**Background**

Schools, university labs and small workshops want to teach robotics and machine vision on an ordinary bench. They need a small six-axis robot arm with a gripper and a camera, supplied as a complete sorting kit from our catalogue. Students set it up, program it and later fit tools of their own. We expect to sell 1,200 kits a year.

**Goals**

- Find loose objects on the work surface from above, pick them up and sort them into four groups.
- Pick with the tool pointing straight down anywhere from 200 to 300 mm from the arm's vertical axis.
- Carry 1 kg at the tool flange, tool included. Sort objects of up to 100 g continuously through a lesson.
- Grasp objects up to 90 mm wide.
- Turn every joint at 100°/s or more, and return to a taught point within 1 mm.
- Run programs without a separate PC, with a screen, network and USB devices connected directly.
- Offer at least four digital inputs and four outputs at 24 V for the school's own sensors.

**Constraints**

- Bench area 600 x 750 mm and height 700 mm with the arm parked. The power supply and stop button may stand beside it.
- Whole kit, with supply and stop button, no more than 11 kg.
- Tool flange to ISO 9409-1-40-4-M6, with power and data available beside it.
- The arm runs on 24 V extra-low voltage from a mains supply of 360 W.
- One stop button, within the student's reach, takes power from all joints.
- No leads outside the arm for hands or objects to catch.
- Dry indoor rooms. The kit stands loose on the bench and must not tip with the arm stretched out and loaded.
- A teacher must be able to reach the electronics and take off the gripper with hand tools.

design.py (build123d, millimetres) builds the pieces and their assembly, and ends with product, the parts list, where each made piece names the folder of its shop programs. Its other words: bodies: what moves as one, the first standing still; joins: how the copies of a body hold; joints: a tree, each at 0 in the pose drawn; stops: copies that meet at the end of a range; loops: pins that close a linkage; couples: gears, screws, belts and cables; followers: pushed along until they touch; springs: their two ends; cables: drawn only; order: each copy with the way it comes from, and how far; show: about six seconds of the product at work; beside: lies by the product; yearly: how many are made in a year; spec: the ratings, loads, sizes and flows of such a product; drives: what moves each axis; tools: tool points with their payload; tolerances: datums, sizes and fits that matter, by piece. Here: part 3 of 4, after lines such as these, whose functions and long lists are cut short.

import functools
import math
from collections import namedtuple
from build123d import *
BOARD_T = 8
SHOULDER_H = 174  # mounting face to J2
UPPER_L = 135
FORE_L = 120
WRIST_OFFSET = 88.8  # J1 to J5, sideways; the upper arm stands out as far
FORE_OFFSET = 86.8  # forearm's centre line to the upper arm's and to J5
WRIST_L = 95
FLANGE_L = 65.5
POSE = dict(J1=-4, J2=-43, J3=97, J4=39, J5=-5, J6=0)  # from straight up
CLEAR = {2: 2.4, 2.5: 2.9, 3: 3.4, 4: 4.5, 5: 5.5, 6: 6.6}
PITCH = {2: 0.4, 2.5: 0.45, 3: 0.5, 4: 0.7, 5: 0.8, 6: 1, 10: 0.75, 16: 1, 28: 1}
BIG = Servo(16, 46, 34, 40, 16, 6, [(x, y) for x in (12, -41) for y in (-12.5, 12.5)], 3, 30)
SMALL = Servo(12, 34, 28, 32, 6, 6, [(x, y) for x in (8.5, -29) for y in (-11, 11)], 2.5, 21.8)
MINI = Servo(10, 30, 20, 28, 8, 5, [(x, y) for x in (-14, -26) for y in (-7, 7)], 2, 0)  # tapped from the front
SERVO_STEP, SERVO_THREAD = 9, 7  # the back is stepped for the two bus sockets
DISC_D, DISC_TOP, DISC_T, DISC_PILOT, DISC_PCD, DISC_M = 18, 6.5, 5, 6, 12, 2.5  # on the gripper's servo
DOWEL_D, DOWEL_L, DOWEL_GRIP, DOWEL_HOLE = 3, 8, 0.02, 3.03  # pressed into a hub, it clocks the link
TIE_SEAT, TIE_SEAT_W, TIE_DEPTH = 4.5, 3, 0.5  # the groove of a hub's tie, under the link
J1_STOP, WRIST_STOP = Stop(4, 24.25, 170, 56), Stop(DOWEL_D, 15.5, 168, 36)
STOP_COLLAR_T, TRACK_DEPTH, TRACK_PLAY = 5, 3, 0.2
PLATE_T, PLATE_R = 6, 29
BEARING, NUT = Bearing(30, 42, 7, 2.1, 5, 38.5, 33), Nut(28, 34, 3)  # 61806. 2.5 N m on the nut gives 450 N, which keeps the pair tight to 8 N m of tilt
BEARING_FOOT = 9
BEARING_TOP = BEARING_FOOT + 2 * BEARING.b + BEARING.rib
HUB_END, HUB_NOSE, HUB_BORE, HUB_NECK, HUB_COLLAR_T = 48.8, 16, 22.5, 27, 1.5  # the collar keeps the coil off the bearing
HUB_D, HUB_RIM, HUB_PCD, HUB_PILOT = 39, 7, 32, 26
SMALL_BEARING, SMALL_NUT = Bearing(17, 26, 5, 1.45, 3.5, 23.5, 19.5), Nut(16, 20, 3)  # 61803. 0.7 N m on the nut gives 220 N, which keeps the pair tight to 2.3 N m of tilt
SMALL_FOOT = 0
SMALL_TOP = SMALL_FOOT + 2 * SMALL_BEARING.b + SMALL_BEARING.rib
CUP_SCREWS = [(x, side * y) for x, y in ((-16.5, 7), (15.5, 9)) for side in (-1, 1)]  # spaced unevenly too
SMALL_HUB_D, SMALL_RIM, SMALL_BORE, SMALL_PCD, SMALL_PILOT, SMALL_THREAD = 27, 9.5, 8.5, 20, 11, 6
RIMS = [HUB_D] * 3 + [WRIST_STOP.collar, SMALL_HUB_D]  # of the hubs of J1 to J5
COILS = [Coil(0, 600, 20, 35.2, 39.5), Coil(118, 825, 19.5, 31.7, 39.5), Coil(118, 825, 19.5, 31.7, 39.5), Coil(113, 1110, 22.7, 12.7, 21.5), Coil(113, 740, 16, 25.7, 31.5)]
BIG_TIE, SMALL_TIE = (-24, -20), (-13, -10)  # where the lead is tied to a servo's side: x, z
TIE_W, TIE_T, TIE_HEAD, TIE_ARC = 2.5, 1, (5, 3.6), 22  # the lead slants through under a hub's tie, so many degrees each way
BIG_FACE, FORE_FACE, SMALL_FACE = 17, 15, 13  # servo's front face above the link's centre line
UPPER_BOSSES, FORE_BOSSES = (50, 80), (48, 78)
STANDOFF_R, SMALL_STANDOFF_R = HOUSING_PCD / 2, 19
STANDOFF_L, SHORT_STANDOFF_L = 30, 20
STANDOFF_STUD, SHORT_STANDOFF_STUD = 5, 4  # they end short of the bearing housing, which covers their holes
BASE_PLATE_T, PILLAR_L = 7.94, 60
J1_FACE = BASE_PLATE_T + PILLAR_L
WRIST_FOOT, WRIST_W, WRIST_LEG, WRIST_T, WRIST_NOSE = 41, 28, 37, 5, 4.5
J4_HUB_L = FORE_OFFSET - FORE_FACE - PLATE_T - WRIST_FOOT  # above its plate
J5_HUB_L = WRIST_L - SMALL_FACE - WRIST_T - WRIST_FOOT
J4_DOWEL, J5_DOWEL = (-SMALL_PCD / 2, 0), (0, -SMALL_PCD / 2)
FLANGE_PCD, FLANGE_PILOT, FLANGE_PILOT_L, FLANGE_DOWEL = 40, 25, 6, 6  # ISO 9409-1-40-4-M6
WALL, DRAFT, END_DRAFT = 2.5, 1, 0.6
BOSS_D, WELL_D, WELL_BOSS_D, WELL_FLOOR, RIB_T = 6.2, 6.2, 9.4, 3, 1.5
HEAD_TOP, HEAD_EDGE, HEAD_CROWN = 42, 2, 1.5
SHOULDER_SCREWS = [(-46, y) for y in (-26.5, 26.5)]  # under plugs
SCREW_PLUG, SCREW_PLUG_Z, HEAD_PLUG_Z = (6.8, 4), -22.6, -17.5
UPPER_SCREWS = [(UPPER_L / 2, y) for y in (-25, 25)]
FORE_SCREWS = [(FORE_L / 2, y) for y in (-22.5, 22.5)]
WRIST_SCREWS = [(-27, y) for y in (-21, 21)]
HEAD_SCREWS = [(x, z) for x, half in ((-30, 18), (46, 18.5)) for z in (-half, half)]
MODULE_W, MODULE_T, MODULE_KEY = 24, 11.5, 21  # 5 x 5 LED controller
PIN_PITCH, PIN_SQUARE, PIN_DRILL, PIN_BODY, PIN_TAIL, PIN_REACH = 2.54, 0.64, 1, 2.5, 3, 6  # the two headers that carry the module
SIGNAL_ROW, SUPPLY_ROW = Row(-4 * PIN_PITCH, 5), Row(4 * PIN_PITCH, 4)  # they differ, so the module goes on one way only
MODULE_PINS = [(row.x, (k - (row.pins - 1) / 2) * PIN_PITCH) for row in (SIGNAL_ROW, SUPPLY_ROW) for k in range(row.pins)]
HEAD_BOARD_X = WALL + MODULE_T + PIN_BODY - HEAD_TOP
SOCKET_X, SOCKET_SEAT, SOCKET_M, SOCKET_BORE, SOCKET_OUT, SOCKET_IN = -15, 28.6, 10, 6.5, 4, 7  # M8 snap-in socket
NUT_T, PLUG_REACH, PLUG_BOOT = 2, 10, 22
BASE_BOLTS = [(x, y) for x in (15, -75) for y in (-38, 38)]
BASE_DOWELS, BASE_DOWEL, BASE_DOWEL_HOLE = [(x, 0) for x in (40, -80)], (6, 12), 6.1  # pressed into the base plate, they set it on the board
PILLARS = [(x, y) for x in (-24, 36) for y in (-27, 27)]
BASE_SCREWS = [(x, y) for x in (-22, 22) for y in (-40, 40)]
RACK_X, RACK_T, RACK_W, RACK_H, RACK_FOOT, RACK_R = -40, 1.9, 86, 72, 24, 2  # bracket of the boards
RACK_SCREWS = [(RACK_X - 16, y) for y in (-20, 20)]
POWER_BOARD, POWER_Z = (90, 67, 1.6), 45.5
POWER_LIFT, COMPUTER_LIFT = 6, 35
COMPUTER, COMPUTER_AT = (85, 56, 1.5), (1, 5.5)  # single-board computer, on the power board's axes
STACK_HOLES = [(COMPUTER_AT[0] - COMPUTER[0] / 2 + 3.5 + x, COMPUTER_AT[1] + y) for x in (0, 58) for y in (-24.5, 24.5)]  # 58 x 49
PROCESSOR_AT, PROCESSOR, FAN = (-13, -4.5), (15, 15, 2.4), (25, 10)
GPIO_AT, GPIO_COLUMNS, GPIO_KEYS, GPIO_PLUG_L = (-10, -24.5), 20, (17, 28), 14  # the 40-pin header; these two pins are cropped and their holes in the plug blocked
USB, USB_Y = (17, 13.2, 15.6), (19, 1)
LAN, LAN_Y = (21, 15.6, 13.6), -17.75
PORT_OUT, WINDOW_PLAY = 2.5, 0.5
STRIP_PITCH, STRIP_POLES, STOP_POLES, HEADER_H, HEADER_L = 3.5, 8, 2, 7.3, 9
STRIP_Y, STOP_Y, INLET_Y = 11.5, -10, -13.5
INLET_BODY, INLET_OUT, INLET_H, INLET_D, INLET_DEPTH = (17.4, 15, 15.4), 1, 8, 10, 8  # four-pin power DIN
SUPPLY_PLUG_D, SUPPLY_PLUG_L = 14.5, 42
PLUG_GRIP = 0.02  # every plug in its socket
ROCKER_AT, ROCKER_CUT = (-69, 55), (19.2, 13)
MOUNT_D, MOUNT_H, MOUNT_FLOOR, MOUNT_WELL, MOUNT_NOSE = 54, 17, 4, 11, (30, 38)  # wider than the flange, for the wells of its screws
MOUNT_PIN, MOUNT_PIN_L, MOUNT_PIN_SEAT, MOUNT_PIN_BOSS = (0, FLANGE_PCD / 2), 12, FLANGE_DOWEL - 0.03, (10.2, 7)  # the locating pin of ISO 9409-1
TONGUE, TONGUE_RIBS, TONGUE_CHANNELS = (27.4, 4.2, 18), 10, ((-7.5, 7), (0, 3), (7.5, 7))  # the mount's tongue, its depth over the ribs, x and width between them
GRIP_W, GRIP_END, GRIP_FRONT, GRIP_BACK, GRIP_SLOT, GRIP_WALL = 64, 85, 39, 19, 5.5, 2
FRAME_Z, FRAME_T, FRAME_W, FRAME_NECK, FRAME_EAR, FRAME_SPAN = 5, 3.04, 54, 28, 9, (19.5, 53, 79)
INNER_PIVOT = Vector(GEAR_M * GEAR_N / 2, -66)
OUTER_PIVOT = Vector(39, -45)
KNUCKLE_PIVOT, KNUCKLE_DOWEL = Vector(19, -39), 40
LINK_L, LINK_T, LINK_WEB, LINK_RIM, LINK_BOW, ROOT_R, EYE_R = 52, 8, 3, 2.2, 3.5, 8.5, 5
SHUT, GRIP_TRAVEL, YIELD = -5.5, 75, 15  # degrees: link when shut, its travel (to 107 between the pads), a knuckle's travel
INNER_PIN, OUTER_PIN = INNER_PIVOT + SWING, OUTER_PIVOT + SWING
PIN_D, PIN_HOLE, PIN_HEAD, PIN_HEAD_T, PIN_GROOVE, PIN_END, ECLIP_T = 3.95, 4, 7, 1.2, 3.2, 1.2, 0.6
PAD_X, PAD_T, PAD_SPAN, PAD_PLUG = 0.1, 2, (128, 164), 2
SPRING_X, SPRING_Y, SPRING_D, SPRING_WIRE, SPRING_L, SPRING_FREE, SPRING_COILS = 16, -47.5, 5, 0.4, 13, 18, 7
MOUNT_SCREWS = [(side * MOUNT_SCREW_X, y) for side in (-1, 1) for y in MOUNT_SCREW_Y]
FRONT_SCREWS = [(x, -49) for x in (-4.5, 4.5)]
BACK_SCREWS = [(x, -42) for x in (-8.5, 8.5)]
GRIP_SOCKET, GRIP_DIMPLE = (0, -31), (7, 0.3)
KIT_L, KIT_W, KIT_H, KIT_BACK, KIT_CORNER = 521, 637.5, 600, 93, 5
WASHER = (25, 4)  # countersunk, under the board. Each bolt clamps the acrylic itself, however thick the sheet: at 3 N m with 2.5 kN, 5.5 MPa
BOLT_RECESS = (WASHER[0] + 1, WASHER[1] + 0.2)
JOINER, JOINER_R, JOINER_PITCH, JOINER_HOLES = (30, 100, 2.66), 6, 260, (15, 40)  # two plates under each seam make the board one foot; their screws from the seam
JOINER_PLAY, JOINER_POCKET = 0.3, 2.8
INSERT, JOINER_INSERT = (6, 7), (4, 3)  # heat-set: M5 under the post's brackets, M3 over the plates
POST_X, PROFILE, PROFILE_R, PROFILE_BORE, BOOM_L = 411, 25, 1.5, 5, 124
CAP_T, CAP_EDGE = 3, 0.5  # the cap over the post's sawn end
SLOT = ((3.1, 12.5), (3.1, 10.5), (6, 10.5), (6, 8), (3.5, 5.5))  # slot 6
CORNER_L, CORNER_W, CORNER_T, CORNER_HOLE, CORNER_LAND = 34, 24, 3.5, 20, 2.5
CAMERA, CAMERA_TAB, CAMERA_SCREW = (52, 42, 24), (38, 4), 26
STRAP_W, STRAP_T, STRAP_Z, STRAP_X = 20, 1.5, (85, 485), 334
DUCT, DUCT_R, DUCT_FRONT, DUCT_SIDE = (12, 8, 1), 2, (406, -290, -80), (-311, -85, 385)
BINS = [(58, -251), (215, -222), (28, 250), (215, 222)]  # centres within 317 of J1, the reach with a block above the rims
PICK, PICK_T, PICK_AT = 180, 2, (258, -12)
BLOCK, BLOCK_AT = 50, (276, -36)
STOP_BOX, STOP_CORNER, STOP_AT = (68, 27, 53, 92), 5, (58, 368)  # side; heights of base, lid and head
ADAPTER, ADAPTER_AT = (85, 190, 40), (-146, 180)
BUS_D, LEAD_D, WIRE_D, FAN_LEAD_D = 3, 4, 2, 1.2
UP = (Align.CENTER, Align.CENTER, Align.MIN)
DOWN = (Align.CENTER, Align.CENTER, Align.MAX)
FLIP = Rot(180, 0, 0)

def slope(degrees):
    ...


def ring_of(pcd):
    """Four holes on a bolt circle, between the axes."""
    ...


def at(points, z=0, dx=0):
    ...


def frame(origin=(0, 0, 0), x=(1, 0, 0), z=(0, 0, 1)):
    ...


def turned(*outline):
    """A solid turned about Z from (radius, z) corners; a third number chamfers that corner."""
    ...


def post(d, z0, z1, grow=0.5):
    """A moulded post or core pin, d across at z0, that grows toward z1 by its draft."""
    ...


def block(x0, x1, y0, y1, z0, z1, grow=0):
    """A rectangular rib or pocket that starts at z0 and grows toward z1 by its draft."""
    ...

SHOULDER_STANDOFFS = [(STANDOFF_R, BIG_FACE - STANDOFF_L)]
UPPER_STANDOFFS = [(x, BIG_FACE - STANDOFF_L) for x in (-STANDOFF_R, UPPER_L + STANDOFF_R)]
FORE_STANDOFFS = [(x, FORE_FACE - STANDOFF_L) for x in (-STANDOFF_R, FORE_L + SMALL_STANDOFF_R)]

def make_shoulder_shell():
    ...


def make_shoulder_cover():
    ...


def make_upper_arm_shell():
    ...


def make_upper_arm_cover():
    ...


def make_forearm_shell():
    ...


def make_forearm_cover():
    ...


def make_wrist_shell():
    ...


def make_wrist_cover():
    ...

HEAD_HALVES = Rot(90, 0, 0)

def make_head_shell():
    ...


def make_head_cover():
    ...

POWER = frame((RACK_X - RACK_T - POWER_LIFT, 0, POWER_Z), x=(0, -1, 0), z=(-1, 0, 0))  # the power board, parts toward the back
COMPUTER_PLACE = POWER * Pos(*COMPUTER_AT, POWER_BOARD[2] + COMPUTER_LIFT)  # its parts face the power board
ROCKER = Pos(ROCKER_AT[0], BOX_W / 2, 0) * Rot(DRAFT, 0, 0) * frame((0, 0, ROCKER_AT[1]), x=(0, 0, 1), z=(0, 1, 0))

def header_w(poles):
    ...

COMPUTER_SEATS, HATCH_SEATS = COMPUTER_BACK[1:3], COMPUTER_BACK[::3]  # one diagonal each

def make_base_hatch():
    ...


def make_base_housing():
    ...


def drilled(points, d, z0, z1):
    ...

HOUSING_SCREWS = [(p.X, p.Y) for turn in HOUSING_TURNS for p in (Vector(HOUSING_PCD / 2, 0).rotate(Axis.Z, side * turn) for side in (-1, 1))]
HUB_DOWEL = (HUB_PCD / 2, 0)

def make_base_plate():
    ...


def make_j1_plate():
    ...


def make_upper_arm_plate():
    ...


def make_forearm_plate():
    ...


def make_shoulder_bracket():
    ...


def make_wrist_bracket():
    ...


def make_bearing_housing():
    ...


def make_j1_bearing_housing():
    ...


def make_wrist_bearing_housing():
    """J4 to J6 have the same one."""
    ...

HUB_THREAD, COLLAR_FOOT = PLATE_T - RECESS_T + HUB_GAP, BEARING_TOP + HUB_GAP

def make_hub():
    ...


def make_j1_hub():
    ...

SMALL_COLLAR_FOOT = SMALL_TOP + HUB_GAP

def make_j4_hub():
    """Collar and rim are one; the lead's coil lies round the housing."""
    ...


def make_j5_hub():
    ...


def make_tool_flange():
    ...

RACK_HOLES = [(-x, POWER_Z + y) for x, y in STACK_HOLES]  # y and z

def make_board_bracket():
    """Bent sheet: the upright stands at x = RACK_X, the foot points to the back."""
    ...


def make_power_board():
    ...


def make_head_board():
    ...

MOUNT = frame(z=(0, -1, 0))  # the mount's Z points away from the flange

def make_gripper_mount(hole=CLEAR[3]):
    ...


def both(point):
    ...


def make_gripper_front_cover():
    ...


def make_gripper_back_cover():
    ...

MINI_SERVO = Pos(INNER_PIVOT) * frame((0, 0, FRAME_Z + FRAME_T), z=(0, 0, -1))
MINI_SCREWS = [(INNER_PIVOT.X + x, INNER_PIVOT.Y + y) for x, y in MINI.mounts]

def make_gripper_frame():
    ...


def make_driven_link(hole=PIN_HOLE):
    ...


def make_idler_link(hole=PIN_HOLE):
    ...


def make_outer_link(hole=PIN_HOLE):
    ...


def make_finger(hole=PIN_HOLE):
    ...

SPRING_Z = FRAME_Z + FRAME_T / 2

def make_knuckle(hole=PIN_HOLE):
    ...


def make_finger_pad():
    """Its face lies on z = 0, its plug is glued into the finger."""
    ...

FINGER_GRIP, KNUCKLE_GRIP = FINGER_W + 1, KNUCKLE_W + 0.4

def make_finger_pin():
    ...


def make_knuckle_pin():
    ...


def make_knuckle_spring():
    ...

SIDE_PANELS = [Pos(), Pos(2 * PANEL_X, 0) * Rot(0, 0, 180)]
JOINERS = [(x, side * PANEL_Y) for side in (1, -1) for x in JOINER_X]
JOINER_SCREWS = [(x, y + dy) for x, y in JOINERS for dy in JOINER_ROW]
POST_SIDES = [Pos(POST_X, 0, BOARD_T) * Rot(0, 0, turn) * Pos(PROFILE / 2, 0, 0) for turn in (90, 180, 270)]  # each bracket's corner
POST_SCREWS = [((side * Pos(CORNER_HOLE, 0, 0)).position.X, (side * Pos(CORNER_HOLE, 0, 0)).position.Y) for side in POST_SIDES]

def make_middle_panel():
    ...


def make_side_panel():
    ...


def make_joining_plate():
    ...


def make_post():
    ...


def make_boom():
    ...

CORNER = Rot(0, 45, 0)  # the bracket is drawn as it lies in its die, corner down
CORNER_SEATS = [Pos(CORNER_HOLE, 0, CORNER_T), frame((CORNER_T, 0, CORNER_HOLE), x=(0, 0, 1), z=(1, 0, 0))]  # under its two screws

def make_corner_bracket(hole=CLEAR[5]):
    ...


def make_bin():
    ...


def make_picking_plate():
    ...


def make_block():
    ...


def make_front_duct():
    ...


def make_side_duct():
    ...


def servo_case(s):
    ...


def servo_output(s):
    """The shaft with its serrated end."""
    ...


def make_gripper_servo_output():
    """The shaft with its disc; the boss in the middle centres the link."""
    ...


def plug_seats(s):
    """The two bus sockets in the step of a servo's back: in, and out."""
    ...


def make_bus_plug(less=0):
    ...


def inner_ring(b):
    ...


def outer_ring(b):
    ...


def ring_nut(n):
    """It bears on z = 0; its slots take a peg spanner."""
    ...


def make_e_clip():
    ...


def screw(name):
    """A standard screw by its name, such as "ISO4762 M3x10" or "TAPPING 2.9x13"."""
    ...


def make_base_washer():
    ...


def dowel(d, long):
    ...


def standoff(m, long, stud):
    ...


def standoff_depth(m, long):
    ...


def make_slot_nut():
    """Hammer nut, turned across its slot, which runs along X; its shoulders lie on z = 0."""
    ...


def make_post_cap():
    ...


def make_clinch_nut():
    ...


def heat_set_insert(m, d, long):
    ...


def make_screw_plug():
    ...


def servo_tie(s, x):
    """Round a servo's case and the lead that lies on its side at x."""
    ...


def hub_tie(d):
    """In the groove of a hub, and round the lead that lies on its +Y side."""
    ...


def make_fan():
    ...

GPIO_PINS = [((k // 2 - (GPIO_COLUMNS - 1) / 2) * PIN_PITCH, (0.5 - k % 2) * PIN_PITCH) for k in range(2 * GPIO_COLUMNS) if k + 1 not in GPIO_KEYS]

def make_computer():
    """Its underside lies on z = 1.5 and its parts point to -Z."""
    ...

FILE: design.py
def make_computer_plug():
    """It covers the whole header, and its two blocked holes let it go on in one place only."""
    with BuildPart() as plug:
        Box(GPIO_COLUMNS * PIN_PITCH, 2 * PIN_PITCH, GPIO_PLUG_L, align=DOWN)
        with Locations(*GPIO_PINS):
            Box(PIN_SQUARE - PLUG_GRIP, PIN_SQUARE - PLUG_GRIP, PIN_REACH + 0.5, align=DOWN, mode=Mode.SUBTRACT)
    return plug.part


def port(size, mouths):
    long, wide, high = size
    with BuildPart() as shell:
        add(block(-long, 0, -wide / 2, wide / 2, -high, 0))
        for z, tall in mouths:
            with Locations((0, 0, -z)):
                Box(9, 12 - PLUG_GRIP, tall - PLUG_GRIP, align=(Align.MAX, Align.CENTER, Align.CENTER), mode=Mode.SUBTRACT)
    return shell.part


USB_MOUTHS = ((3.8, 4.6), (11.8, 4.6))


def make_usb_plug():
    with BuildPart() as plug:
        add(block(-9, 5, -6, 6, -2.3, 2.3))
        with BuildSketch(Plane.YZ.offset(5)):
            RectangleRounded(15, 8, 2)
        extrude(amount=20)
        add(turned((0, 25), (3.5, 25), (2.6, 34), (0, 34)), rotation=(0, 90, 0))
    return plug.part


def strip_body(poles, x0, x1, inset):
    return block(x0, x1, inset - header_w(poles) / 2, header_w(poles) / 2 - inset, inset, HEADER_H - inset)


def terminal_header(poles):
    """Stands on the board with its mouth at x = 0."""
    with BuildPart() as header:
        add(strip_body(poles, -HEADER_L, 0, 0))
        add(strip_body(poles, 2 - HEADER_L, 0, 0.7 + PLUG_GRIP / 2), mode=Mode.SUBTRACT)
    return header.part


def terminal_plug(poles):
    with BuildPart() as plug:
        add([strip_body(poles, 2 - HEADER_L, 5, 0.7), block(5, 13, 0.7 - header_w(poles) / 2, header_w(poles) / 2 - 0.7, -1, HEADER_H + 3)])
        with BuildSketch(Plane.YZ.offset(13)):
            with Locations((0, 2)):
                with GridLocations(STRIP_PITCH, 0, poles, 1):
                    Circle(1.2)  # wire entries
            with Locations((0, HEADER_H)):
                with GridLocations(STRIP_PITCH, 0, poles, 1):
                    Rectangle(2.4, 3)  # release keys
        extrude(amount=-2, mode=Mode.SUBTRACT)
    return plug.part


def make_inlet():
    with BuildPart() as jack:
        Box(*INLET_BODY, align=(Align.MAX, Align.CENTER, Align.MIN))
        add(post(INLET_D - PLUG_GRIP, 0, -INLET_DEPTH, 0).moved(frame((0, 0, INLET_H), x=(0, 1, 0), z=(1, 0, 0))), mode=Mode.SUBTRACT)
    return jack.part


def make_supply_plug():
    shell, grip = INLET_D / 2, SUPPLY_PLUG_D / 2
    return turned((0, -INLET_DEPTH), (shell, -INLET_DEPTH, 0.4), (shell, 0.5), (grip, 0.5, 0.5), (grip, 28, 2), (4, 28), (2.8, SUPPLY_PLUG_L), (0, SUPPLY_PLUG_L))


def make_rocker_housing():
    long, wide = ROCKER_CUT
    with BuildPart() as housing:
        Box(21, 15, 2, align=UP)
        Box(long - 0.3, wide - 0.3, 12.5, align=DOWN)
        with BuildSketch(Plane.XZ):  # snap wedges
            Polygon((long / 2 - 0.2, -WALL), (long / 2 - 0.2, -8), (long / 2 + 0.55, -WALL - 0.1), align=None)
            mirror(about=Plane.YZ)
        extrude(amount=3, both=True)
        add(block(-8.5, 8.5, -5.6, 5.6, -4.6, 2), mode=Mode.SUBTRACT)
        with Locations((0, 0, 1)):
            Cylinder(0.65, wide - 0.8, rotation=(90, 0, 0), mode=Mode.SUBTRACT)
        with Locations((0, 0, -12.5), (7, 0, -12.5)):
            Box(0.8, 4.8, 7.5, align=DOWN)
    return housing.part


def make_rocker():
    with BuildPart() as rocker:
        with BuildSketch(Plane.XZ):
            Circle(8.3)
            Polygon((0, 1.3), (-9, 2.9), (-9, -2), (9, -2), (9, 2.9), align=None, mode=Mode.INTERSECT)
        extrude(amount=5.5, both=True)
        Cylinder(0.6, ROCKER_CUT[1] - 0.9, rotation=(90, 0, 0))
    return rocker.part


def make_led_module():
    with BuildPart() as module:
        with BuildSketch():
            RectangleRounded(MODULE_W, MODULE_W, 3)
        extrude(amount=MODULE_T - HEAD_CROWN)
        Box(MODULE_KEY, MODULE_KEY, MODULE_T + WALL, align=UP)
        with Locations((0, 0, MODULE_T + WALL)):
            with GridLocations(3.6, 3.6, 5, 5):
                Box(2.2, 2.2, 0.6, mode=Mode.SUBTRACT)
        with Locations(*MODULE_PINS):
            Box(PIN_SQUARE - PLUG_GRIP, PIN_SQUARE - PLUG_GRIP, PIN_REACH + 0.5, align=UP, mode=Mode.SUBTRACT)
    return module.part


def pin_header(pins):
    """Its body stands on the board at z = 0."""
    with BuildPart() as header:
        Box(PIN_PITCH, pins * PIN_PITCH, PIN_BODY, align=UP)
        with Locations((0, 0, -PIN_TAIL)):
            with GridLocations(0, PIN_PITCH, 1, pins):
                Box(PIN_SQUARE, PIN_SQUARE, PIN_TAIL + PIN_BODY + PIN_REACH, align=UP)
    return header.part


def make_tool_socket():
    """Its flange bears on the back of the wall at z = 0."""
    out = WALL + SOCKET_OUT
    return turned((0, -SOCKET_IN), (3.5, -SOCKET_IN), (3.5, -2), (6.5, -2), (6.5, 0), (SOCKET_M / 2, 0), (SOCKET_M / 2, out, 0.4), (SOCKET_BORE / 2, out), (SOCKET_BORE / 2, 0), (0, 0))


def make_socket_nut():
    with BuildPart() as nut:
        with BuildSketch():
            RegularPolygon(6, 6, major_radius=False)
            Circle(SOCKET_M / 2, mode=Mode.SUBTRACT)
        extrude(amount=NUT_T)
    return nut.part


def make_tool_plug():
    """Angled: it stands in its socket along Z, and its lead leaves along +X."""
    out, nose = WALL + SOCKET_OUT, (SOCKET_BORE + PLUG_GRIP) / 2
    with BuildPart() as plug:
        add(turned((0, 0), (nose, 0, 0.4), (nose, out), (4, out), (4, PLUG_REACH + 7, 2), (0, PLUG_REACH + 7)))
        add(turned((0, 0), (3.5, 0), (3.4, PLUG_BOOT / 2), (2.5, PLUG_BOOT), (0, PLUG_BOOT)).moved(frame((0, 0, PLUG_REACH + 3), x=(0, 1, 0), z=(1, 0, 0))))
    return plug.part


def make_camera():
    """The origin is at the top of the boom's end."""
    long, wide, high = CAMERA
    reach, thick = CAMERA_TAB
    with BuildPart() as camera:
        with BuildSketch(Plane.XY.offset(thick)):
            with Locations((-long / 2, 0)):
                RectangleRounded(long, wide, 8)
        extrude(amount=-high)
        add(block(-1, reach, -PROFILE / 2, PROFILE / 2, 0, thick))
        add(drilled([(CAMERA_SCREW, 0)], CLEAR[5], 0, thick), mode=Mode.SUBTRACT)
        with Locations((-long / 2, 0, thick - high)):
            add(turned((0, -3), (5.5, -3), (6, -4.5), (8, -4.5, 0.5), (8, 0), (0, 0)))  # lens
    return camera.part


STRAP_LEAD = PROFILE / 2 + LEAD_D / 4 + 0.2


def make_strap():
    """Wound round the profile and the lead that lies along one corner."""
    with BuildPart() as strap:
        with BuildSketch():
            half, lead = PROFILE / 2, STRAP_LEAD + LEAD_D / 2 + 0.1
            Polygon((half, -half), (half, half), (-half, half), (-half, 0), (-lead, -half), (-lead, -lead), (-half, -lead), (0, -half), align=None)
            inner = fillet(vertices(), 1.4).faces()[0]
            offset(amount=STRAP_T)
            add(inner, mode=Mode.SUBTRACT)
        extrude(amount=STRAP_W / 2, both=True)
    return strap.part


def make_tag():
    return turned((LEAD_D / 2 + 0.3, -15), (4.5, -15, 0.5), (4.5, 15, 0.5), (LEAD_D / 2 + 0.3, 15))


def stop_box(z0, z1):
    with BuildPart() as box:
        with BuildSketch(Plane.XY.offset(z0)):
            RectangleRounded(STOP_BOX[0], STOP_BOX[0], STOP_CORNER)
        extrude(amount=z1 - z0)
    return box.part


def make_stop_base():
    with BuildPart() as base:
        add(stop_box(0, STOP_BOX[1]))
        add(turned((0, 0), (9, 0), (9, 12, 3), (0, 12)).moved(frame((-STOP_BOX[0] / 2, 0, STOP_BOX[1] / 2), x=(0, 1, 0), z=(-1, 0, 0))))  # gland
    return base.part


def make_stop_lid():
    side, z0, z1, _ = STOP_BOX
    with BuildPart() as lid:
        add(stop_box(z0, z1))
        fillet(lid.edges().group_by(Axis.Z)[-1], 3)
        with Locations((0, 0, z1)):
            Cylinder(14.75, 11, align=UP)
            Cylinder(9.1, 22, mode=Mode.SUBTRACT)
            with GridLocations(side - 15, side - 15, 2, 2):
                Cylinder(3, 4, mode=Mode.SUBTRACT)
    return lid.part


def make_stop_head():
    z1, top = STOP_BOX[2:]
    return turned((0, z1 - 6), (9, z1 - 6), (9, z1 + 16), (13.5, z1 + 16, 1), (14, top - 9), (19, top - 7), (19, top - 2, 1.5), (10, top), (0, top))


def make_adapter():
    with BuildPart() as brick:
        Box(*ADAPTER, align=UP)
        fillet(brick.edges(), 4)
        add(block(-12, 12, ADAPTER[1] / 2 - 15, ADAPTER[1], 9, 25), mode=Mode.SUBTRACT)  # IEC 60320 C14 inlet
    return brick.part


# ================================================================ Where everything stands

BASE = Pos(0, 0, BOARD_T)
SHOULDER_AT = BASE * Pos(0, 0, SHOULDER_H) * Rot(0, 0, POSE["J1"]) * frame(x=(0, 0, 1), z=(0, -1, 0))
UPPER_AT = SHOULDER_AT * Rot(0, 0, -POSE["J2"]) * Pos(0, 0, WRIST_OFFSET) * FLIP
FORE_AT = UPPER_AT * Pos(UPPER_L, 0, 0) * Rot(0, 0, POSE["J3"]) * Pos(0, 0, FORE_OFFSET) * FLIP

WRIST_AT = FORE_AT * Pos(FORE_L, 0, 0) * Rot(0, 0, -POSE["J4"]) * frame((0, 0, FORE_OFFSET), x=(0, 0, 1), z=(1, 0, 0))
HEAD_AT = WRIST_AT * Rot(0, 0, POSE["J5"]) * frame((0, 0, WRIST_L), x=(0, 1, 0), z=(0, 0, -1))
HALVES_AT = HEAD_AT * HEAD_HALVES.inverse()
GRIP_AT = HEAD_AT * Rot(POSE["J6"], 0, 0) * frame((FLANGE_L, 0, 0), x=(0, -1, 0), z=(0, 0, -1))

AXES = list(POSE)
LINKS = ["base", "shoulder", "upper arm", "forearm", "wrist", "head", "hand"]
SENSE = (1, -1, 1, -1, 1, 1)  # how each axis counts, seen on its servo's shaft
SERVOS = [
    BASE * Pos(0, 0, J1_FACE) * Rot(0, 0, 180),
    SHOULDER_AT * Pos(0, 0, BIG_FACE),
    UPPER_AT * Pos(UPPER_L, 0, BIG_FACE),
    FORE_AT * Pos(FORE_L, 0, FORE_FACE),
    WRIST_AT * Pos(0, 0, SMALL_FACE),
    HEAD_AT * frame((SMALL_FACE, 0, 0), x=(0, 0, -1), z=(1, 0, 0)),
]
KINDS = [BIG] * 3 + [SMALL] * 3
OUTPUTS = [servo * Rot(0, 0, sense * POSE[axis]) for servo, sense, axis in zip(SERVOS, SENSE, AXES)]
PLATES = [PLATE_T] * 4 + [WRIST_T] * 2
CUPS, SMALL_HUBS = ([place * Pos(0, 0, thick) for place, thick in zip(places[3:], PLATES[3:])] for places in (SERVOS, OUTPUTS))
HUB_ENDS = [HUB_END] * 3 + [PLATE_T + J4_HUB_L, WRIST_T + J5_HUB_L]
HUB_DOWELS = [output * Pos(x, y, end - DOWEL_L / 2) for output, (x, y), end in zip(OUTPUTS, [HUB_DOWEL] * 3 + [J4_DOWEL, J5_DOWEL], HUB_ENDS)]
STOP_PINS = [place * Pos(stop.r, 0, foot + STOP_COLLAR_T - DOWEL_L) for place, stop, foot in ((OUTPUTS[0], J1_STOP, COLLAR_FOOT), *[(hub, WRIST_STOP, SMALL_COLLAR_FOOT) for hub in SMALL_HUBS])]
PAIR, SMALL_PAIR = ([Pos(0, 0, z) for z in (top - b.b, foot)] for b, foot, top in ((BEARING, BEARING_FOOT, BEARING_TOP), (SMALL_BEARING, SMALL_FOOT, SMALL_TOP)))
LEFT = Rot(0, 180, 0)
HANDS = [GRIP_AT, GRIP_AT * LEFT]
LINK_TURN = Rot(0, 0, SHUT)
DRIVEN_AT = GRIP_AT * Pos(INNER_PIVOT) * LINK_TURN
IDLER_AT = GRIP_AT * Pos(both(INNER_PIVOT)[0]) * LINK_TURN.inverse()
FINGER_PINS = [GRIP_AT * Pos(side * p.X, p.Y, FINGER_GRIP / 2) for side in (1, -1) for p in (INNER_PIN, OUTER_PIN)]
KNUCKLE_PINS = [GRIP_AT * Pos(side * OUTER_PIVOT.X, OUTER_PIVOT.Y, KNUCKLE_GRIP / 2) for side in (1, -1)]
CLIPS = [p * Pos(0, 0, -grip - ECLIP_T - 0.05) for pins, grip in ((FINGER_PINS, FINGER_GRIP), (KNUCKLE_PINS, KNUCKLE_GRIP)) for p in pins]
SPRINGS = [GRIP_AT * frame((side * SPRING_X, SPRING_Y, SPRING_Z), x=(0, 1, 0), z=(side, 0, 0)) for side in (1, -1)]
SOCKETS = [HEAD_AT * frame((SOCKET_X, 0, WALL - SOCKET_SEAT), z=(0, 0, -1)), GRIP_AT * frame((*GRIP_SOCKET, GRIP_FRONT - GRIP_WALL), x=(0, 1, 0))]
HEAD_BOARD_AT = HEAD_AT * frame((HEAD_BOARD_X, 0, 0), x=(0, 1, 0), z=(1, 0, 0))
PLUGS = [servo * seat for servo, s in zip(SERVOS, KINDS) for seat in plug_seats(s)][1:] + [GRIP_AT * MINI_SERVO * plug_seats(MINI)[0]]  # J1 has a lead of its own, and so one plug
STANDOFFS = [link * Pos(x, 0, z + STANDOFF_L) * FLIP for link, places in ((SHOULDER_AT, SHOULDER_STANDOFFS), (UPPER_AT, UPPER_STANDOFFS), (FORE_AT, FORE_STANDOFFS)) for x, z in places]
SHORT_STANDOFF = SERVOS[4] * Pos(SMALL_STANDOFF_R, 0, 0) * FLIP
SHELL_SCREWS = [link * p * FLIP for link, points in ((SHOULDER_AT, SHOULDER_SCREWS), (UPPER_AT, UPPER_SCREWS), (FORE_AT, FORE_SCREWS), (WRIST_AT, WRIST_SCREWS), (HALVES_AT, HEAD_SCREWS)) for p in at(points, -WELL_FLOOR)]
SCREW_PLUGS = [SHOULDER_AT * p for p in at([*SHOULDER_SCREWS, (STANDOFF_R, 0)], SCREW_PLUG_Z)] + [HALVES_AT * p for p in at(HEAD_SCREWS, HEAD_PLUG_Z)]
HUB_TIES = [output * Rot(0, 0, c.start + c.wrap - 90) * Pos(0, 0, end - TIE_SEAT) for output, c, end in zip(OUTPUTS, COILS, HUB_ENDS)]
PLATE_SCREWS = [link * Pos(x, 0, z) * FLIP for link, xs, z in ((UPPER_AT, UPPER_BOSSES, BIG_FACE), (FORE_AT, FORE_BOSSES, FORE_FACE)) for x in xs]


def board_edge(side, y):
    """A connector's mouth at the power board's edge toward -Y (-1) or +Y (1)."""
    return BASE * POWER * Pos(-side * POWER_BOARD[0] / 2, y, POWER_BOARD[2]) * Rot(0, 0, 90 + 90 * side)


STRIPS, STOP_PORT, INLET = [board_edge(side, STRIP_Y) for side in (-1, 1)], board_edge(1, STOP_Y), board_edge(-1, INLET_Y) * Pos(INLET_OUT, 0, 0)
SUPPLY_PLUG = INLET * frame((0, 0, INLET_H), x=(0, 1, 0), z=(1, 0, 0))
PORTS = [BASE * COMPUTER_PLACE * Pos(COMPUTER[0] / 2 + PORT_OUT, y, 0) for y in (*USB_Y, LAN_Y)]
COMPUTER_PLUG = BASE * COMPUTER_PLACE * Pos(*GPIO_AT, -PIN_BODY)
USB_PLUG = PORTS[1] * Pos(0, 0, -USB_MOUTHS[0][0])
BOOM_END = Pos(POST_X - PROFILE / 2 - BOOM_L, 0, KIT_H)
CORNERS = [*POST_SIDES, Pos(POST_X - PROFILE / 2, 0, KIT_H - PROFILE) * Rot(0, 180, 0)]
SLOT_SCREWS = [corner * CORNER_SEATS[1] for corner in CORNERS] + [CORNERS[3] * CORNER_SEATS[0]]
CAMERA_BOLT = BOOM_END * Pos(CAMERA_SCREW, 0, CAMERA_TAB[1])
SLOT_LIP = SLOT[0][1] - SLOT[1][1]
SLOT_NUTS = [p * Pos(0, 0, -CORNER_T - SLOT_LIP) for p in SLOT_SCREWS] + [BOOM_END * Pos(CAMERA_SCREW, 0, -SLOT_LIP)]
STRAPS = [Pos(POST_X, 0, z) for z in STRAP_Z] + [frame((STRAP_X, 0, KIT_H - PROFILE / 2), x=(0, 1, 0), z=(1, 0, 0))]
DUCT_Z = BOARD_T + DUCT[1] / 2
TAG_WAY = Vector(-10, -16, -24).normalized()
TAG = Location(Plane((USB_PLUG * Pos(34, 0, 0)).position + Vector(-8, -24, -19), z_dir=TAG_WAY))

if __name__ == "__main__":
    big_case, big_output, small_case, small_output = (build(s) for s in (BIG, SMALL) for build in (servo_case, servo_output))
    housing, cup, hub, hub_dowel = make_bearing_housing(), make_wrist_bearing_housing(), make_hub(), dowel(DOWEL_D, DOWEL_L)
    big_inner, big_outer, small_inner, small_outer = (build(b) for b in (BEARING, SMALL_BEARING) for build in (inner_ring, outer_ring))
    big_nut, small_nut = ring_nut(NUT), ring_nut(SMALL_NUT)
    wrist_bracket, e_clip = make_wrist_bracket(), make_e_clip()
    outer_link, finger, knuckle, pad, spring = make_outer_link(), make_finger(), make_knuckle(), make_finger_pad(), make_knuckle_spring()
    finger_pin, knuckle_pin, knuckle_dowel = make_finger_pin(), make_knuckle_pin(), dowel(PIN_HOLE, KNUCKLE_DOWEL)
    socket, socket_nut, tool_plug = make_tool_socket(), make_socket_nut(), make_tool_plug()
    side_panel, corner, tub, slot_nut, strap = make_side_panel(), make_corner_bracket(), make_bin(), make_slot_nut(), make_strap()
    washer, base_dowel, joiner, clinch_nut, screw_plug = make_base_washer(), dowel(*BASE_DOWEL), make_joining_plate(), make_clinch_nut(), make_screw_plug()
    insert, joiner_insert = heat_set_insert(5, *INSERT), heat_set_insert(3, *JOINER_INSERT)
    big_tie, small_tie, big_hub_tie = servo_tie(BIG, BIG_TIE[0]), servo_tie(SMALL, SMALL_TIE[0]), hub_tie(HUB_D)
    pillar, cover_standoff, board_spacer, computer_spacer = standoff(4, PILLAR_L, 7), standoff(3, STANDOFF_L, STANDOFF_STUD), standoff(2.5, POWER_LIFT, 4), standoff(2.5, COMPUTER_LIFT, 6)
    usb_ports, strip_header, strip_plug = port(USB, USB_MOUTHS), terminal_header(STRIP_POLES), terminal_plug(STRIP_POLES)
    assembly = Compound(children=[
        BASE * make_base_plate(),  # Base plate-1
        BASE * make_base_housing(),  # Base housing-1
        BASE * make_base_hatch(),  # Base hatch-1
        *[BASE * p * Pos(0, 0, WELL_FLOOR) * screw("ISO7045 M2.5x10") for p in HATCH_SEATS],  # Hatch screw
        SERVOS[0] * make_j1_plate(),  # J1 plate-1
        *[BASE * p * pillar for p in at(PILLARS, BASE_PLATE_T)],  # Pillar
        *[BASE * p * screw("ISO4762 M4x12") for p in at(PILLARS, J1_FACE + PLATE_T)],  # Pillar screw
        *[BASE * p * screw("ISO4762 M3x8") for p in at(BASE_SCREWS, J1_FACE + PLATE_T + WELL_FLOOR)],  # Base screw
        BASE * make_board_bracket(),  # Board bracket-1
        *[BASE * p * screw("ISO7380 M3x8") for p in at(RACK_SCREWS, BASE_PLATE_T + RACK_T)],  # Bracket screw
        *[BASE * frame((RACK_X, y, z), x=(0, 1, 0), z=(1, 0, 0)) * clinch_nut for y, z in RACK_HOLES],  # Clinch nut
        *[BASE * POWER * p * board_spacer for p in at(STACK_HOLES, -POWER_LIFT)],  # Board spacer
        BASE * POWER * make_power_board(),  # Power board-1
        *[BASE * POWER * p * computer_spacer for p in at(STACK_HOLES, POWER_BOARD[2])],  # Computer spacer
        BASE * COMPUTER_PLACE * make_computer(),  # Computer-1
        BASE * COMPUTER_PLACE * Pos(*PROCESSOR_AT, -PROCESSOR[2]) * FLIP * make_fan(),  # Computer fan-1
        COMPUTER_PLUG * make_computer_plug(),  # Computer plug-1
        *[p * usb_ports for p in PORTS[:2]],  # USB ports
        PORTS[2] * port(LAN, [(7, 9)]),  # Network port-1
        *[BASE * p * screw("ISO7045 M2.5x6") for p in COMPUTER_SEATS],  # Computer screw
        *[p * strip_header for p in STRIPS],  # Terminal header
        *[p * strip_plug for p in STRIPS],  # Terminal strip
        STOP_PORT * terminal_header(STOP_POLES),  # Stop socket-1
        STOP_PORT * terminal_plug(STOP_POLES),  # Stop plug-1
        INLET * make_inlet(),  # Supply inlet-1
        SUPPLY_PLUG * make_supply_plug(),  # Supply plug-1
        BASE * ROCKER * make_rocker_housing(),  # Power switch-1
        BASE * ROCKER * Pos(0, 0, 1) * Rot(0, 10, 0) * make_rocker(),  # Power rocker-1
        SERVOS[0] * big_case,  # J1 servo-1
        OUTPUTS[0] * big_output,  # J1 servo output-1
        *[p * big_case for p in SERVOS[1:3]],  # Arm servo
        *[p * big_output for p in OUTPUTS[1:3]],  # Arm servo output
        *[p * small_case for p in SERVOS[3:5]],  # Wrist servo
        *[p * small_output for p in OUTPUTS[3:5]],  # Wrist servo output
        SERVOS[5] * small_case,  # J6 servo-1
        OUTPUTS[5] * small_output,  # J6 servo output-1
        *[p * make_bus_plug() for p in PLUGS],  # Bus plug
        *[p * Pos(0, 0, BIG_TIE[1]) * big_tie for p in SERVOS[:3]],  # Servo tie
        *[p * Pos(0, 0, SMALL_TIE[1]) * small_tie for p in SERVOS[3:5]],  # Wrist servo tie
        *[p * big_hub_tie for p in HUB_TIES[:3]],  # Hub tie
        HUB_TIES[3] * hub_tie(RIMS[3]),  # J4 hub tie-1
        HUB_TIES[4] * hub_tie(RIMS[4]),  # J5 hub tie-1
        *[s * p * FLIP * screw("ISO4762 M3x35") for s in SERVOS[:3] for p in at(BIG.mounts, -BIG.seat)],  # Servo screw
        SERVOS[0] * make_j1_bearing_housing(),  # J1 bearing housing-1
        *[p * housing for p in SERVOS[1:3]],  # Bearing housing
        *[s * p * big_outer for s in SERVOS[:3] for p in PAIR],  # Bearing outer ring
        *[s * p * big_inner for s in OUTPUTS[:3] for p in PAIR],  # Bearing inner ring
        *[p * Pos(0, 0, BEARING_FOOT) * FLIP * big_nut for p in OUTPUTS[:3]],  # Bearing nut
        *[s * p * FLIP * screw("ISO10642 M3x12") for s in SERVOS[:3] for p in at(HOUSING_SCREWS)],  # Retainer screw
        OUTPUTS[0] * make_j1_hub(),  # J1 hub-1
        *[p * hub for p in OUTPUTS[1:3]],  # Hub
        STOP_PINS[0] * dowel(J1_STOP.d, DOWEL_L),  # J1 stop pin-1
        *[p * hub_dowel for p in STOP_PINS[1:]],  # Wrist stop pin
        *[p * hub_dowel for p in HUB_DOWELS],  # Hub dowel
        *[s * p * screw("ISO4762 M3x12") for s in OUTPUTS[:3] for p in at(ring_of(HUB_PCD), HUB_END + PLATE_T)],  # Link screw
        SERVOS[1] * make_shoulder_bracket(),  # Shoulder bracket-1
        SHOULDER_AT * make_shoulder_shell(),  # Shoulder shell-1
        SHOULDER_AT * make_shoulder_cover(),  # Shoulder cover-1
        *[p * screw_plug for p in SCREW_PLUGS],  # Screw plug
        UPPER_AT * Pos(0, 0, BIG_FACE) * make_upper_arm_plate(),  # Upper arm plate-1
        UPPER_AT * make_upper_arm_shell(),  # Upper arm shell-1
        UPPER_AT * make_upper_arm_cover(),  # Upper arm cover-1
        FORE_AT * Pos(0, 0, FORE_FACE) * make_forearm_plate(),  # Forearm plate-1
        FORE_AT * make_forearm_shell(),  # Forearm shell-1
        FORE_AT * make_forearm_cover(),  # Forearm cover-1
        *[s * p * FLIP * screw("ISO4762 M2.5x25") for s in SERVOS[3:] for p in at(SMALL.mounts, -SMALL.seat)],  # Wrist servo screw
        *[p * cup for p in CUPS],  # Wrist bearing housing
        *[s * p * small_outer for s in CUPS for p in SMALL_PAIR],  # Wrist bearing outer ring
        *[s * p * small_inner for s in SMALL_HUBS for p in SMALL_PAIR],  # Wrist bearing inner ring
        *[p * Pos(0, 0, SMALL_FOOT) * FLIP * small_nut for p in SMALL_HUBS],  # Wrist bearing nut
        *[s * p * FLIP * screw("ISO10642 M2.5x10") for s in SERVOS[3:] for p in at(CUP_SCREWS)],  # Wrist housing screw
        SMALL_HUBS[0] * make_j4_hub(),  # J4 hub-1
        *[SMALL_HUBS[0] * p * screw("ISO10642 M3x10") for p in at(ring_of(SMALL_PCD), J4_HUB_L + WRIST_T)],  # J4 hub screw
        SMALL_HUBS[1] * make_j5_hub(),  # J5 hub-1
        *[SMALL_HUBS[1] * p * screw("ISO10642 M3x10") for p in at(ring_of(SMALL_PCD), J5_HUB_L + WRIST_T)],  # J5 hub screw
        *[p * wrist_bracket for p in SERVOS[4:]],  # Wrist bracket
        WRIST_AT * make_wrist_shell(),  # Wrist shell-1
        WRIST_AT * make_wrist_cover(),  # Wrist cover-1
        HALVES_AT * make_head_shell(),  # Head shell-1
        HALVES_AT * make_head_cover(),  # Head cover-1
        *[p * cover_standoff for p in STANDOFFS],  # Standoff
        SHORT_STANDOFF * standoff(3, SHORT_STANDOFF_L, SHORT_STANDOFF_STUD),  # Short standoff-1
        *[p * Pos(0, 0, WELL_FLOOR) * screw("ISO7045 M3x8") for p in [s * Pos(0, 0, STANDOFF_L) for s in STANDOFFS] + [SHORT_STANDOFF * Pos(0, 0, SHORT_STANDOFF_L)]],  # Cover screw
        *[p * screw("TAPPING 2.9x13") for p in SHELL_SCREWS],  # Shell screw
        *[p * screw("TAPPING 2.9x13") for p in PLATE_SCREWS],  # Plate screw
        HEAD_BOARD_AT * make_head_board(),  # Head board-1
        HEAD_BOARD_AT * Pos(SUPPLY_ROW.x, 0) * FLIP * pin_header(SUPPLY_ROW.pins),  # Module header-1
        HEAD_BOARD_AT * Pos(SIGNAL_ROW.x, 0) * FLIP * pin_header(SIGNAL_ROW.pins),  # Signal header-1
        HEAD_BOARD_AT * Pos(0, 0, -PIN_BODY) * FLIP * make_led_module(),  # LED module-1
        *[p * socket for p in SOCKETS],  # Tool socket
        *[p * Pos(0, 0, thick) * socket_nut for p, thick in zip(SOCKETS, (WALL, GRIP_WALL))],  # Socket nut
        *[p * tool_plug for p in SOCKETS],  # Tool plug
        SMALL_HUBS[2] * make_tool_flange(),  # Tool flange-1
        GRIP_AT * MOUNT * make_gripper_mount(),  # Gripper mount-1
        GRIP_AT * MOUNT * Pos(*MOUNT_PIN, -MOUNT_PIN_L / 2) * dowel(FLANGE_DOWEL, MOUNT_PIN_L),  # Flange dowel-1
        *[GRIP_AT * MOUNT * p * screw("ISO4762 M6x12") for p in at(ring_of(FLANGE_PCD), MOUNT_FLOOR)],  # Flange screw
        GRIP_AT * Pos(0, 0, FRAME_Z) * make_gripper_frame(),  # Gripper frame-1
        *[GRIP_AT * Pos(x, y, FRAME_Z - TONGUE[1] - (y + MOUNT_H) * slope(0.6)) * FLIP * screw("ISO4762 M3x8") for x, y in MOUNT_SCREWS],  # Mount screw
        GRIP_AT * MINI_SERVO * servo_case(MINI),  # Gripper servo-1
        DRIVEN_AT * Pos(0, 0, FRAME_Z + FRAME_T) * FLIP * make_gripper_servo_output(),  # Gripper servo output-1
        *[GRIP_AT * p * FLIP * screw("ISO10642 M2x8") for p in at(MINI_SCREWS, FRAME_Z)],  # Gripper servo screw
        GRIP_AT * make_gripper_front_cover(),  # Gripper front cover-1
        *[GRIP_AT * p * FLIP * screw("TAPPING 2.9x13") for p in at(FRONT_SCREWS, FRAME_Z)],  # Front cover screw
        GRIP_AT * make_gripper_back_cover(),  # Gripper back cover-1
        *[GRIP_AT * p * FLIP * screw("ISO7045 M3x6") for p in at(BACK_SCREWS, FRAME_Z - WELL_FLOOR)],  # Back cover screw
        DRIVEN_AT * make_driven_link(),  # Driven link-1
        *[DRIVEN_AT * p * FLIP * screw("ISO7045 M2.5x8") for p in at(ring_of(DISC_PCD), -LINK_WEB / 2)],  # Gear screw
        IDLER_AT * make_idler_link(),  # Idler link-1
        IDLER_AT * Pos(0, 0, FRAME_Z + FRAME_T) * FLIP * dowel(PIN_HOLE, 24),  # Idler pin-1
        *[p * Pos(OUTER_PIVOT) * LINK_TURN * outer_link for p in HANDS],  # Outer link
        *[p * finger for p in HANDS],  # Finger
        *[p * frame((PAD_X, 0, 0), x=(0, 0, -1), z=(1, 0, 0)) * pad for p in HANDS],  # Finger pad
        *[p * knuckle for p in HANDS],  # Knuckle
        *[GRIP_AT * p * knuckle_dowel for p in at(both(KNUCKLE_PIVOT)[::-1], GRIP_WALL + 0.5 - GRIP_BACK)],  # Knuckle dowel
        *[p * spring for p in SPRINGS],  # Knuckle spring
        *[p * finger_pin for p in FINGER_PINS],  # Finger pin
        *[p * knuckle_pin for p in KNUCKLE_PINS],  # Knuckle pin
        *[p * e_clip for p in CLIPS],  # E-clip
        make_middle_panel(),  # Middle panel-1
        *[p * side_panel for p in SIDE_PANELS],  # Side panel
        *[p * FLIP * joiner_insert for p in at(JOINER_SCREWS, JOINER_POCKET)],  # Panel insert
        *[p * joiner for p in at(JOINERS, JOINER_POCKET - JOINER[2])],  # Joining plate
        *[p * FLIP * screw("ISO10642 M3x6") for p in at(JOINER_SCREWS, JOINER_POCKET - JOINER[2])],  # Joining screw
        *[BASE * p * base_dowel for p in at(BASE_DOWELS, -BASE_DOWEL[1] / 2)],  # Base dowel
        *[p * washer for p in at(BASE_BOLTS, BOLT_RECESS[1] - WASHER[1])],  # Base washer
        *[p * FLIP * screw("ISO10642 M6x16") for p in at(BASE_BOLTS, BOLT_RECESS[1] - WASHER[1])],  # Base bolt
        *[p * insert for p in at(POST_SCREWS, BOARD_T)],  # Foot insert
        Pos(POST_X, 0, BOARD_T) * make_post(),  # Post-1
        Pos(POST_X, 0, KIT_H - CAP_T) * make_post_cap(),  # Post cap-1
        BOOM_END * frame((0, 0, -PROFILE / 2), x=(0, 1, 0), z=(1, 0, 0)) * make_boom(),  # Boom-1
        *[p * CORNER * corner for p in CORNERS],  # Corner bracket
        *[p * slot_nut for p in SLOT_NUTS],  # Slot nut
        *[p * screw("ISO7380 M5x8") for p in SLOT_SCREWS],  # Slot screw
        *[p * CORNER_SEATS[0] * screw("ISO7380 M5x10") for p in POST_SIDES],  # Foot screw
        BOOM_END * make_camera(),  # Camera-1
        CAMERA_BOLT * screw("ISO7380 M5x10"),  # Camera screw-1
        *[p * strap for p in STRAPS],  # Strap
        frame((DUCT_FRONT[0], DUCT_FRONT[1], DUCT_Z), x=(-1, 0, 0), z=(0, 1, 0)) * make_front_duct(),  # Front duct-1
        frame((DUCT_SIDE[1], DUCT_SIDE[0], DUCT_Z), x=(0, 1, 0), z=(1, 0, 0)) * make_side_duct(),  # Side duct-1
        USB_PLUG * make_usb_plug(),  # Camera plug-1
        TAG * make_tag(),  # Lead tag-1
        *[p * tub for p in at(BINS, BOARD_T)],  # Bin
        Pos(*PICK_AT, BOARD_T) * make_picking_plate(),  # Picking plate-1
        Pos(*BLOCK_AT, BOARD_T + PICK_T) * make_block(),  # Block-1
        Pos(*STOP_AT) * make_stop_base(),  # Stop box-1
        Pos(*STOP_AT) * make_stop_lid(),  # Stop lid-1
        Pos(*STOP_AT) * make_stop_head(),  # Stop button-1
        Pos(*ADAPTER_AT) * make_adapter(),  # Adapter-1
    ])


# ================================================================ The product


def copies(piece, count, nth=0):
    """The names of the nth set of so many copies."""
    return [f"{piece}-{nth * count + k + 1}" for k in range(count)]


def point(place, *xyz):
    return [round(v, 3) for v in (place * Pos(*xyz)).position]


def way(place, *xyz):
    return [round(v, 5) for v in (place * Pos(*xyz)).position - place.position]


def put(names, place=Pos(), xyz=(0, 0, 1), travel=40):
    return {"put": names.split(", ") if isinstance(names, str) else names, "from": way(place, *xyz), "travel": travel}


def led_in(names, *moves):
    """A way in of several moves, given from its place outward."""
    return {"put": names, "path": [list(move) for move in moves]}


def wound(names):
    return {"put": names, "in_place": "wound"}


def female(points, m, z0, z1):
    return [{"male": False, "d": m, "pitch": PITCH[m], "from": [x, y, z0], "to": [x, y, z1]} for x, y in points]


def made(material, finish, **more):
    return {"material": material, "finish": finish, **more}


def bought(name, material, finish, grams, **more):
    return {"bought": name, "material": material, "finish": finish, "grams": grams, **more}


def servo_pieces(piece, name, grams, case={}, output={}, shaft_grams=8):
    return {piece: bought(name, "aluminium", "#2a2a2c paint", grams - shaft_grams, **case), piece + " output": bought(name, "steel", "aluminium", shaft_grams, **output)}


def standoff_piece(m, long, stud, grams, metal="brass"):
    threads = [{"male": True, "d": m, "pitch": PITCH[m], "from": [0, 0, 0], "to": [0, 0, -stud]}, *female([(0, 0)], m, long, long - standoff_depth(m, long))]
    return bought(f"male-female hexagon standoff M{m} x {long} + {stud}, {metal}", metal, metal, grams, threads=threads)


WHITE, BLACK, ALLOY = "#f2f0ea plastic", "#1b1b1c plastic", "aluminium 6061-T6"

MADE = {
    **{name: made("PC-ABS", "#8e9598 plastic") for name in ("Base housing", "Base hatch")},
    **{f"{link} {half}": made("PC-ABS", WHITE) for link in ("Shoulder", "Upper arm", "Forearm", "Wrist", "Head") for half in ("shell", "cover")},
    **{name: made(ALLOY, "anodised aluminium") for name in ("Base plate", "J1 plate", "Shoulder bracket", "Upper arm plate", "Forearm plate", "Wrist bracket", "J1 bearing housing", "Bearing housing", "Wrist bearing housing", "J1 hub", "Hub", "J4 hub", "J5 hub", "Tool flange")},
    "Board bracket": made("aluminium 5052-H32", "aluminium"),
    "Gripper frame": made(ALLOY, "aluminium"),
    **{name: made("FR4", "green") for name in ("Power board", "Head board")},
    **{name: made("PC-ABS", WHITE) for name in ("Gripper front cover", "Gripper back cover")},
    **{name: made("PA6-GF30", BLACK) for name in ("Gripper mount", "Driven link", "Idler link", "Outer link", "Finger", "Knuckle")},
    "Finger pad": made("rubber NBR", "black rubber"),
    **{name: made("stainless steel 303", "stainless steel") for name in ("Finger pin", "Knuckle pin")},
    "Knuckle spring": made("stainless steel 304", "stainless steel"),
    **{name: made("acrylic", "#202226 plastic") for name in ("Middle panel", "Side panel")},
    "Joining plate": made("galvanised steel DX51D", "zinc steel"),
    **{name: made("aluminium 6063-T6", "#18181a paint") for name in ("Post", "Boom")},
    "Corner bracket": made("aluminium A380", "#18181a paint"),
    **{name: made("PVC", BLACK) for name in ("Front duct", "Side duct")},
    "Bin": made("PP", "#121213 plastic"),
    "Picking plate": made("acrylic", "white plastic"),
}
STANDARD = {
    "Pillar screw": "ISO4762 M4x12", "Base screw": "ISO4762 M3x8", "Bracket screw": "ISO7380 M3x8", "Computer screw": "ISO7045 M2.5x6",
    "Hatch screw": "ISO7045 M2.5x10", "Clinch nut": "CLINCH M2.5", "Foot insert": "INSERT M5x7", "Panel insert": "INSERT M3x3", "Joining screw": "ISO10642 M3x6",
    "Servo screw": "ISO4762 M3x35", "Retainer screw": "ISO10642 M3x12", "Link screw": "ISO4762 M3x12", "Hub dowel": "ISO2338 3x8", "J1 stop pin": "ISO2338 4x8", "Wrist stop pin": "ISO2338 3x8",
    "Wrist servo screw": "ISO4762 M2.5x25", "Wrist housing screw": "ISO10642 M2.5x10", "J4 hub screw": "ISO10642 M3x10", "J5 hub screw": "ISO10642 M3x10",
    "Wrist bearing outer ring": "BEARING 6803", "Wrist bearing inner ring": "BEARING 6803",
    "Flange screw": "ISO4762 M6x12", "Mount screw": "ISO4762 M3x8", "Gripper servo screw": "ISO10642 M2x8", "Front cover screw": "TAPPING 2.9x13",
    "Back cover screw": "ISO7045 M3x6", "Gear screw": "ISO7045 M2.5x8", "Idler pin": "ISO2338 4x24", "Knuckle dowel": "ISO2338 4x40", "Flange dowel": "ISO2338 6x12",
    "Plate screw": "TAPPING 2.9x13", "Base bolt": "ISO10642 M6x16", "Base dowel": "ISO2338 6x12", "Slot screw": "ISO7380 M5x8", "Foot screw": "ISO7380 M5x10", "Camera screw": "ISO7380 M5x10",
}
THIN_BEARING = "thin section bearing 30 x 42 x 7, sealed, 2.9 kN"
SBC = "single-board computer 85 x 56 with heat sink and fan, 5 V 3 A"
SWITCH = "snap-in power rocker switch for a 2.5 wall, one pole, 24 V 10 A"
STOP = "latching emergency stop button in a desk box, one break contact, 24 V 3 A"
BOUGHT = {
    **{name: {"bought": size} for name, size in STANDARD.items()},
    "Cover screw": {"bought": "ISO7045 M3x8", "finish": "blackened steel"},
    "Shell screw": {"bought": "TAPPING 2.9x13", "finish": "blackened steel"},
    "E-clip": {"bought": "DIN6799 3.2", "flexible": True},
    **servo_pieces("J1 servo", "RS485 bus servo 62 x 34 x 49, 24 V, 8.3 N m and 5.6 A at stall, 12-bit encoder", 215),
    **servo_pieces("Arm servo", "RS485 bus servo 62 x 34 x 49, 24 V, 11.8 N m and 4 A at stall, 12-bit encoder", 230),
    **servo_pieces("Wrist servo", "RS485 bus servo 46 x 28 x 41, 24 V, 4.4 N m and 2.3 A at stall, 12-bit encoder", 100),
    **servo_pieces("J6 servo", "RS485 bus servo 46 x 28 x 41, 24 V, 3.4 N m and 1.8 A at stall, 12-bit encoder", 95),
    **servo_pieces("Gripper servo", "RS485 bus servo 40 x 20 x 35, 24 V, 3.4 N m and 1.8 A at stall, 12-bit encoder", 70,
                   dict(threads=female(MINI.mounts, MINI.mount_m, 0, -SERVO_THREAD)), dict(threads=female(ring_of(DISC_PCD), DISC_M, DISC_TOP, DISC_TOP - DISC_T))),
    "Bus plug": bought("latching crimp plug of a servo bus lead, 2 x 2 poles, 3.0 pitch, 8.5 A, wire to 0.75 mm2", "PA6", "white plastic", 0.9),
    **{name: bought(f"cable tie {TIE_W} x {long}, nylon, 80 N", "pa66", "white plastic", long / 400, flexible=True) for name, long in (("Servo tie", 250), ("Wrist servo tie", 200), ("Hub tie", 160), ("J4 hub tie", 160), ("J5 hub tie", 120))},
    "Screw plug": bought("silicone blanking plug 6.8 x 4", "silicone", WHITE, 0.2),
    "Bearing outer ring": bought(THIN_BEARING, "bearing steel", "ground steel", 15),
    "Bearing inner ring": bought(THIN_BEARING, "bearing steel", "ground steel", 10),
    **{name: bought(f"slotted round panel nut M{n.m}x{PITCH[n.m]}, {n.od} wide, {n.t} thick, brass", "brass", "nickel", grams, threads=female([(0, 0)], n.m, 0, n.t)) for name, n, grams in (("Bearing nut", NUT, 7.2), ("Wrist bearing nut", SMALL_NUT, 3))},
    "Pillar": standoff_piece(4, PILLAR_L, 7, 21),
    "Standoff": standoff_piece(3, STANDOFF_L, STANDOFF_STUD, 2.1, "aluminium"),
    "Short standoff": standoff_piece(3, SHORT_STANDOFF_L, SHORT_STANDOFF_STUD, 1.4, "aluminium"),
    "Board spacer": standoff_piece(2.5, POWER_LIFT, 4, 1),
    "Computer spacer": standoff_piece(2.5, COMPUTER_LIFT, 6, 6.4),
    "Computer": bought(SBC, "FR4", "#1f6b3a plastic", 30),
    "Computer fan": bought(SBC, "aluminium", "#1b1b1c paint", 12),
    "Computer plug": bought("crimp housing of the computer's lead, 2 x 20 poles, 2.54 pitch, 3 A, with two keying pegs", "PBT", BLACK, 4),
    "USB ports": bought(SBC, "steel", "blackened steel", 5),
    "Network port": bought(SBC, "steel", "blackened steel", 6),
    "Terminal header": bought("terminal block header, 8 poles, 3.5 pitch, angled, 8 A", "PA6", "#3f9a58 plastic", 2.3),
    "Terminal strip": bought("pluggable spring terminal strip, 8 poles, 3.5 pitch, 8 A", "PA6", "#3f9a58 plastic", 5),
    "Stop socket": bought("terminal block header, 2 poles, 3.5 pitch, angled, 8 A", "PA6", "#3f9a58 plastic", 0.7),
    "Stop plug": bought("pluggable spring terminal plug, 2 poles, 3.5 pitch, 8 A", "PA6", "#3f9a58 plastic", 1.4),
    "Supply inlet": bought("four-pin power DIN socket for boards, 48 V, 7.5 A a pin, two pins a pole", "PBT", BLACK, 6),
    "Supply plug": bought("four-pin power DIN plug of the adapter's lead, 15 A", "PVC", BLACK, 12),
    "Power switch": bought(SWITCH, "pa66", BLACK, 3),
    "Power rocker": bought(SWITCH, "pa66", BLACK, 1),
    "LED module": bought("ESP32 controller module with 5 x 5 LED key, 24 x 24 x 14, 5 V", "PC", "#4c7a45 plastic", 7),
    **{name: bought(f"pin header 1 x {row.pins}, 2.54 pitch, straight, 3 A", "PBT", BLACK, row.pins / 20) for name, row in (("Module header", SUPPLY_ROW), ("Signal header", SIGNAL_ROW))},
    "Tool socket": bought("circular connector M8, 8 pins, snap-in, panel, rear mount, 30 V, 2 A", "brass", "nickel", 4, threads=[{"male": True, "d": SOCKET_M, "pitch": PITCH[SOCKET_M], "from": [0, 0, WALL + SOCKET_OUT], "to": [0, 0, 0]}]),
    "Socket nut": bought("panel nut M10 x 0.75", "brass", "nickel", 0.8, threads=female([(0, 0)], SOCKET_M, NUT_T, 0)),
    "Tool plug": bought("angled M8 snap-in plug of the tool lead, 8 pins, 30 V, 2 A", "TPU", BLACK, 4),
    "Base washer": bought(f"countersunk washer M6, {WASHER[0]} x {WASHER[1]}, aluminium", "aluminium", "anodised aluminium", 4.6),
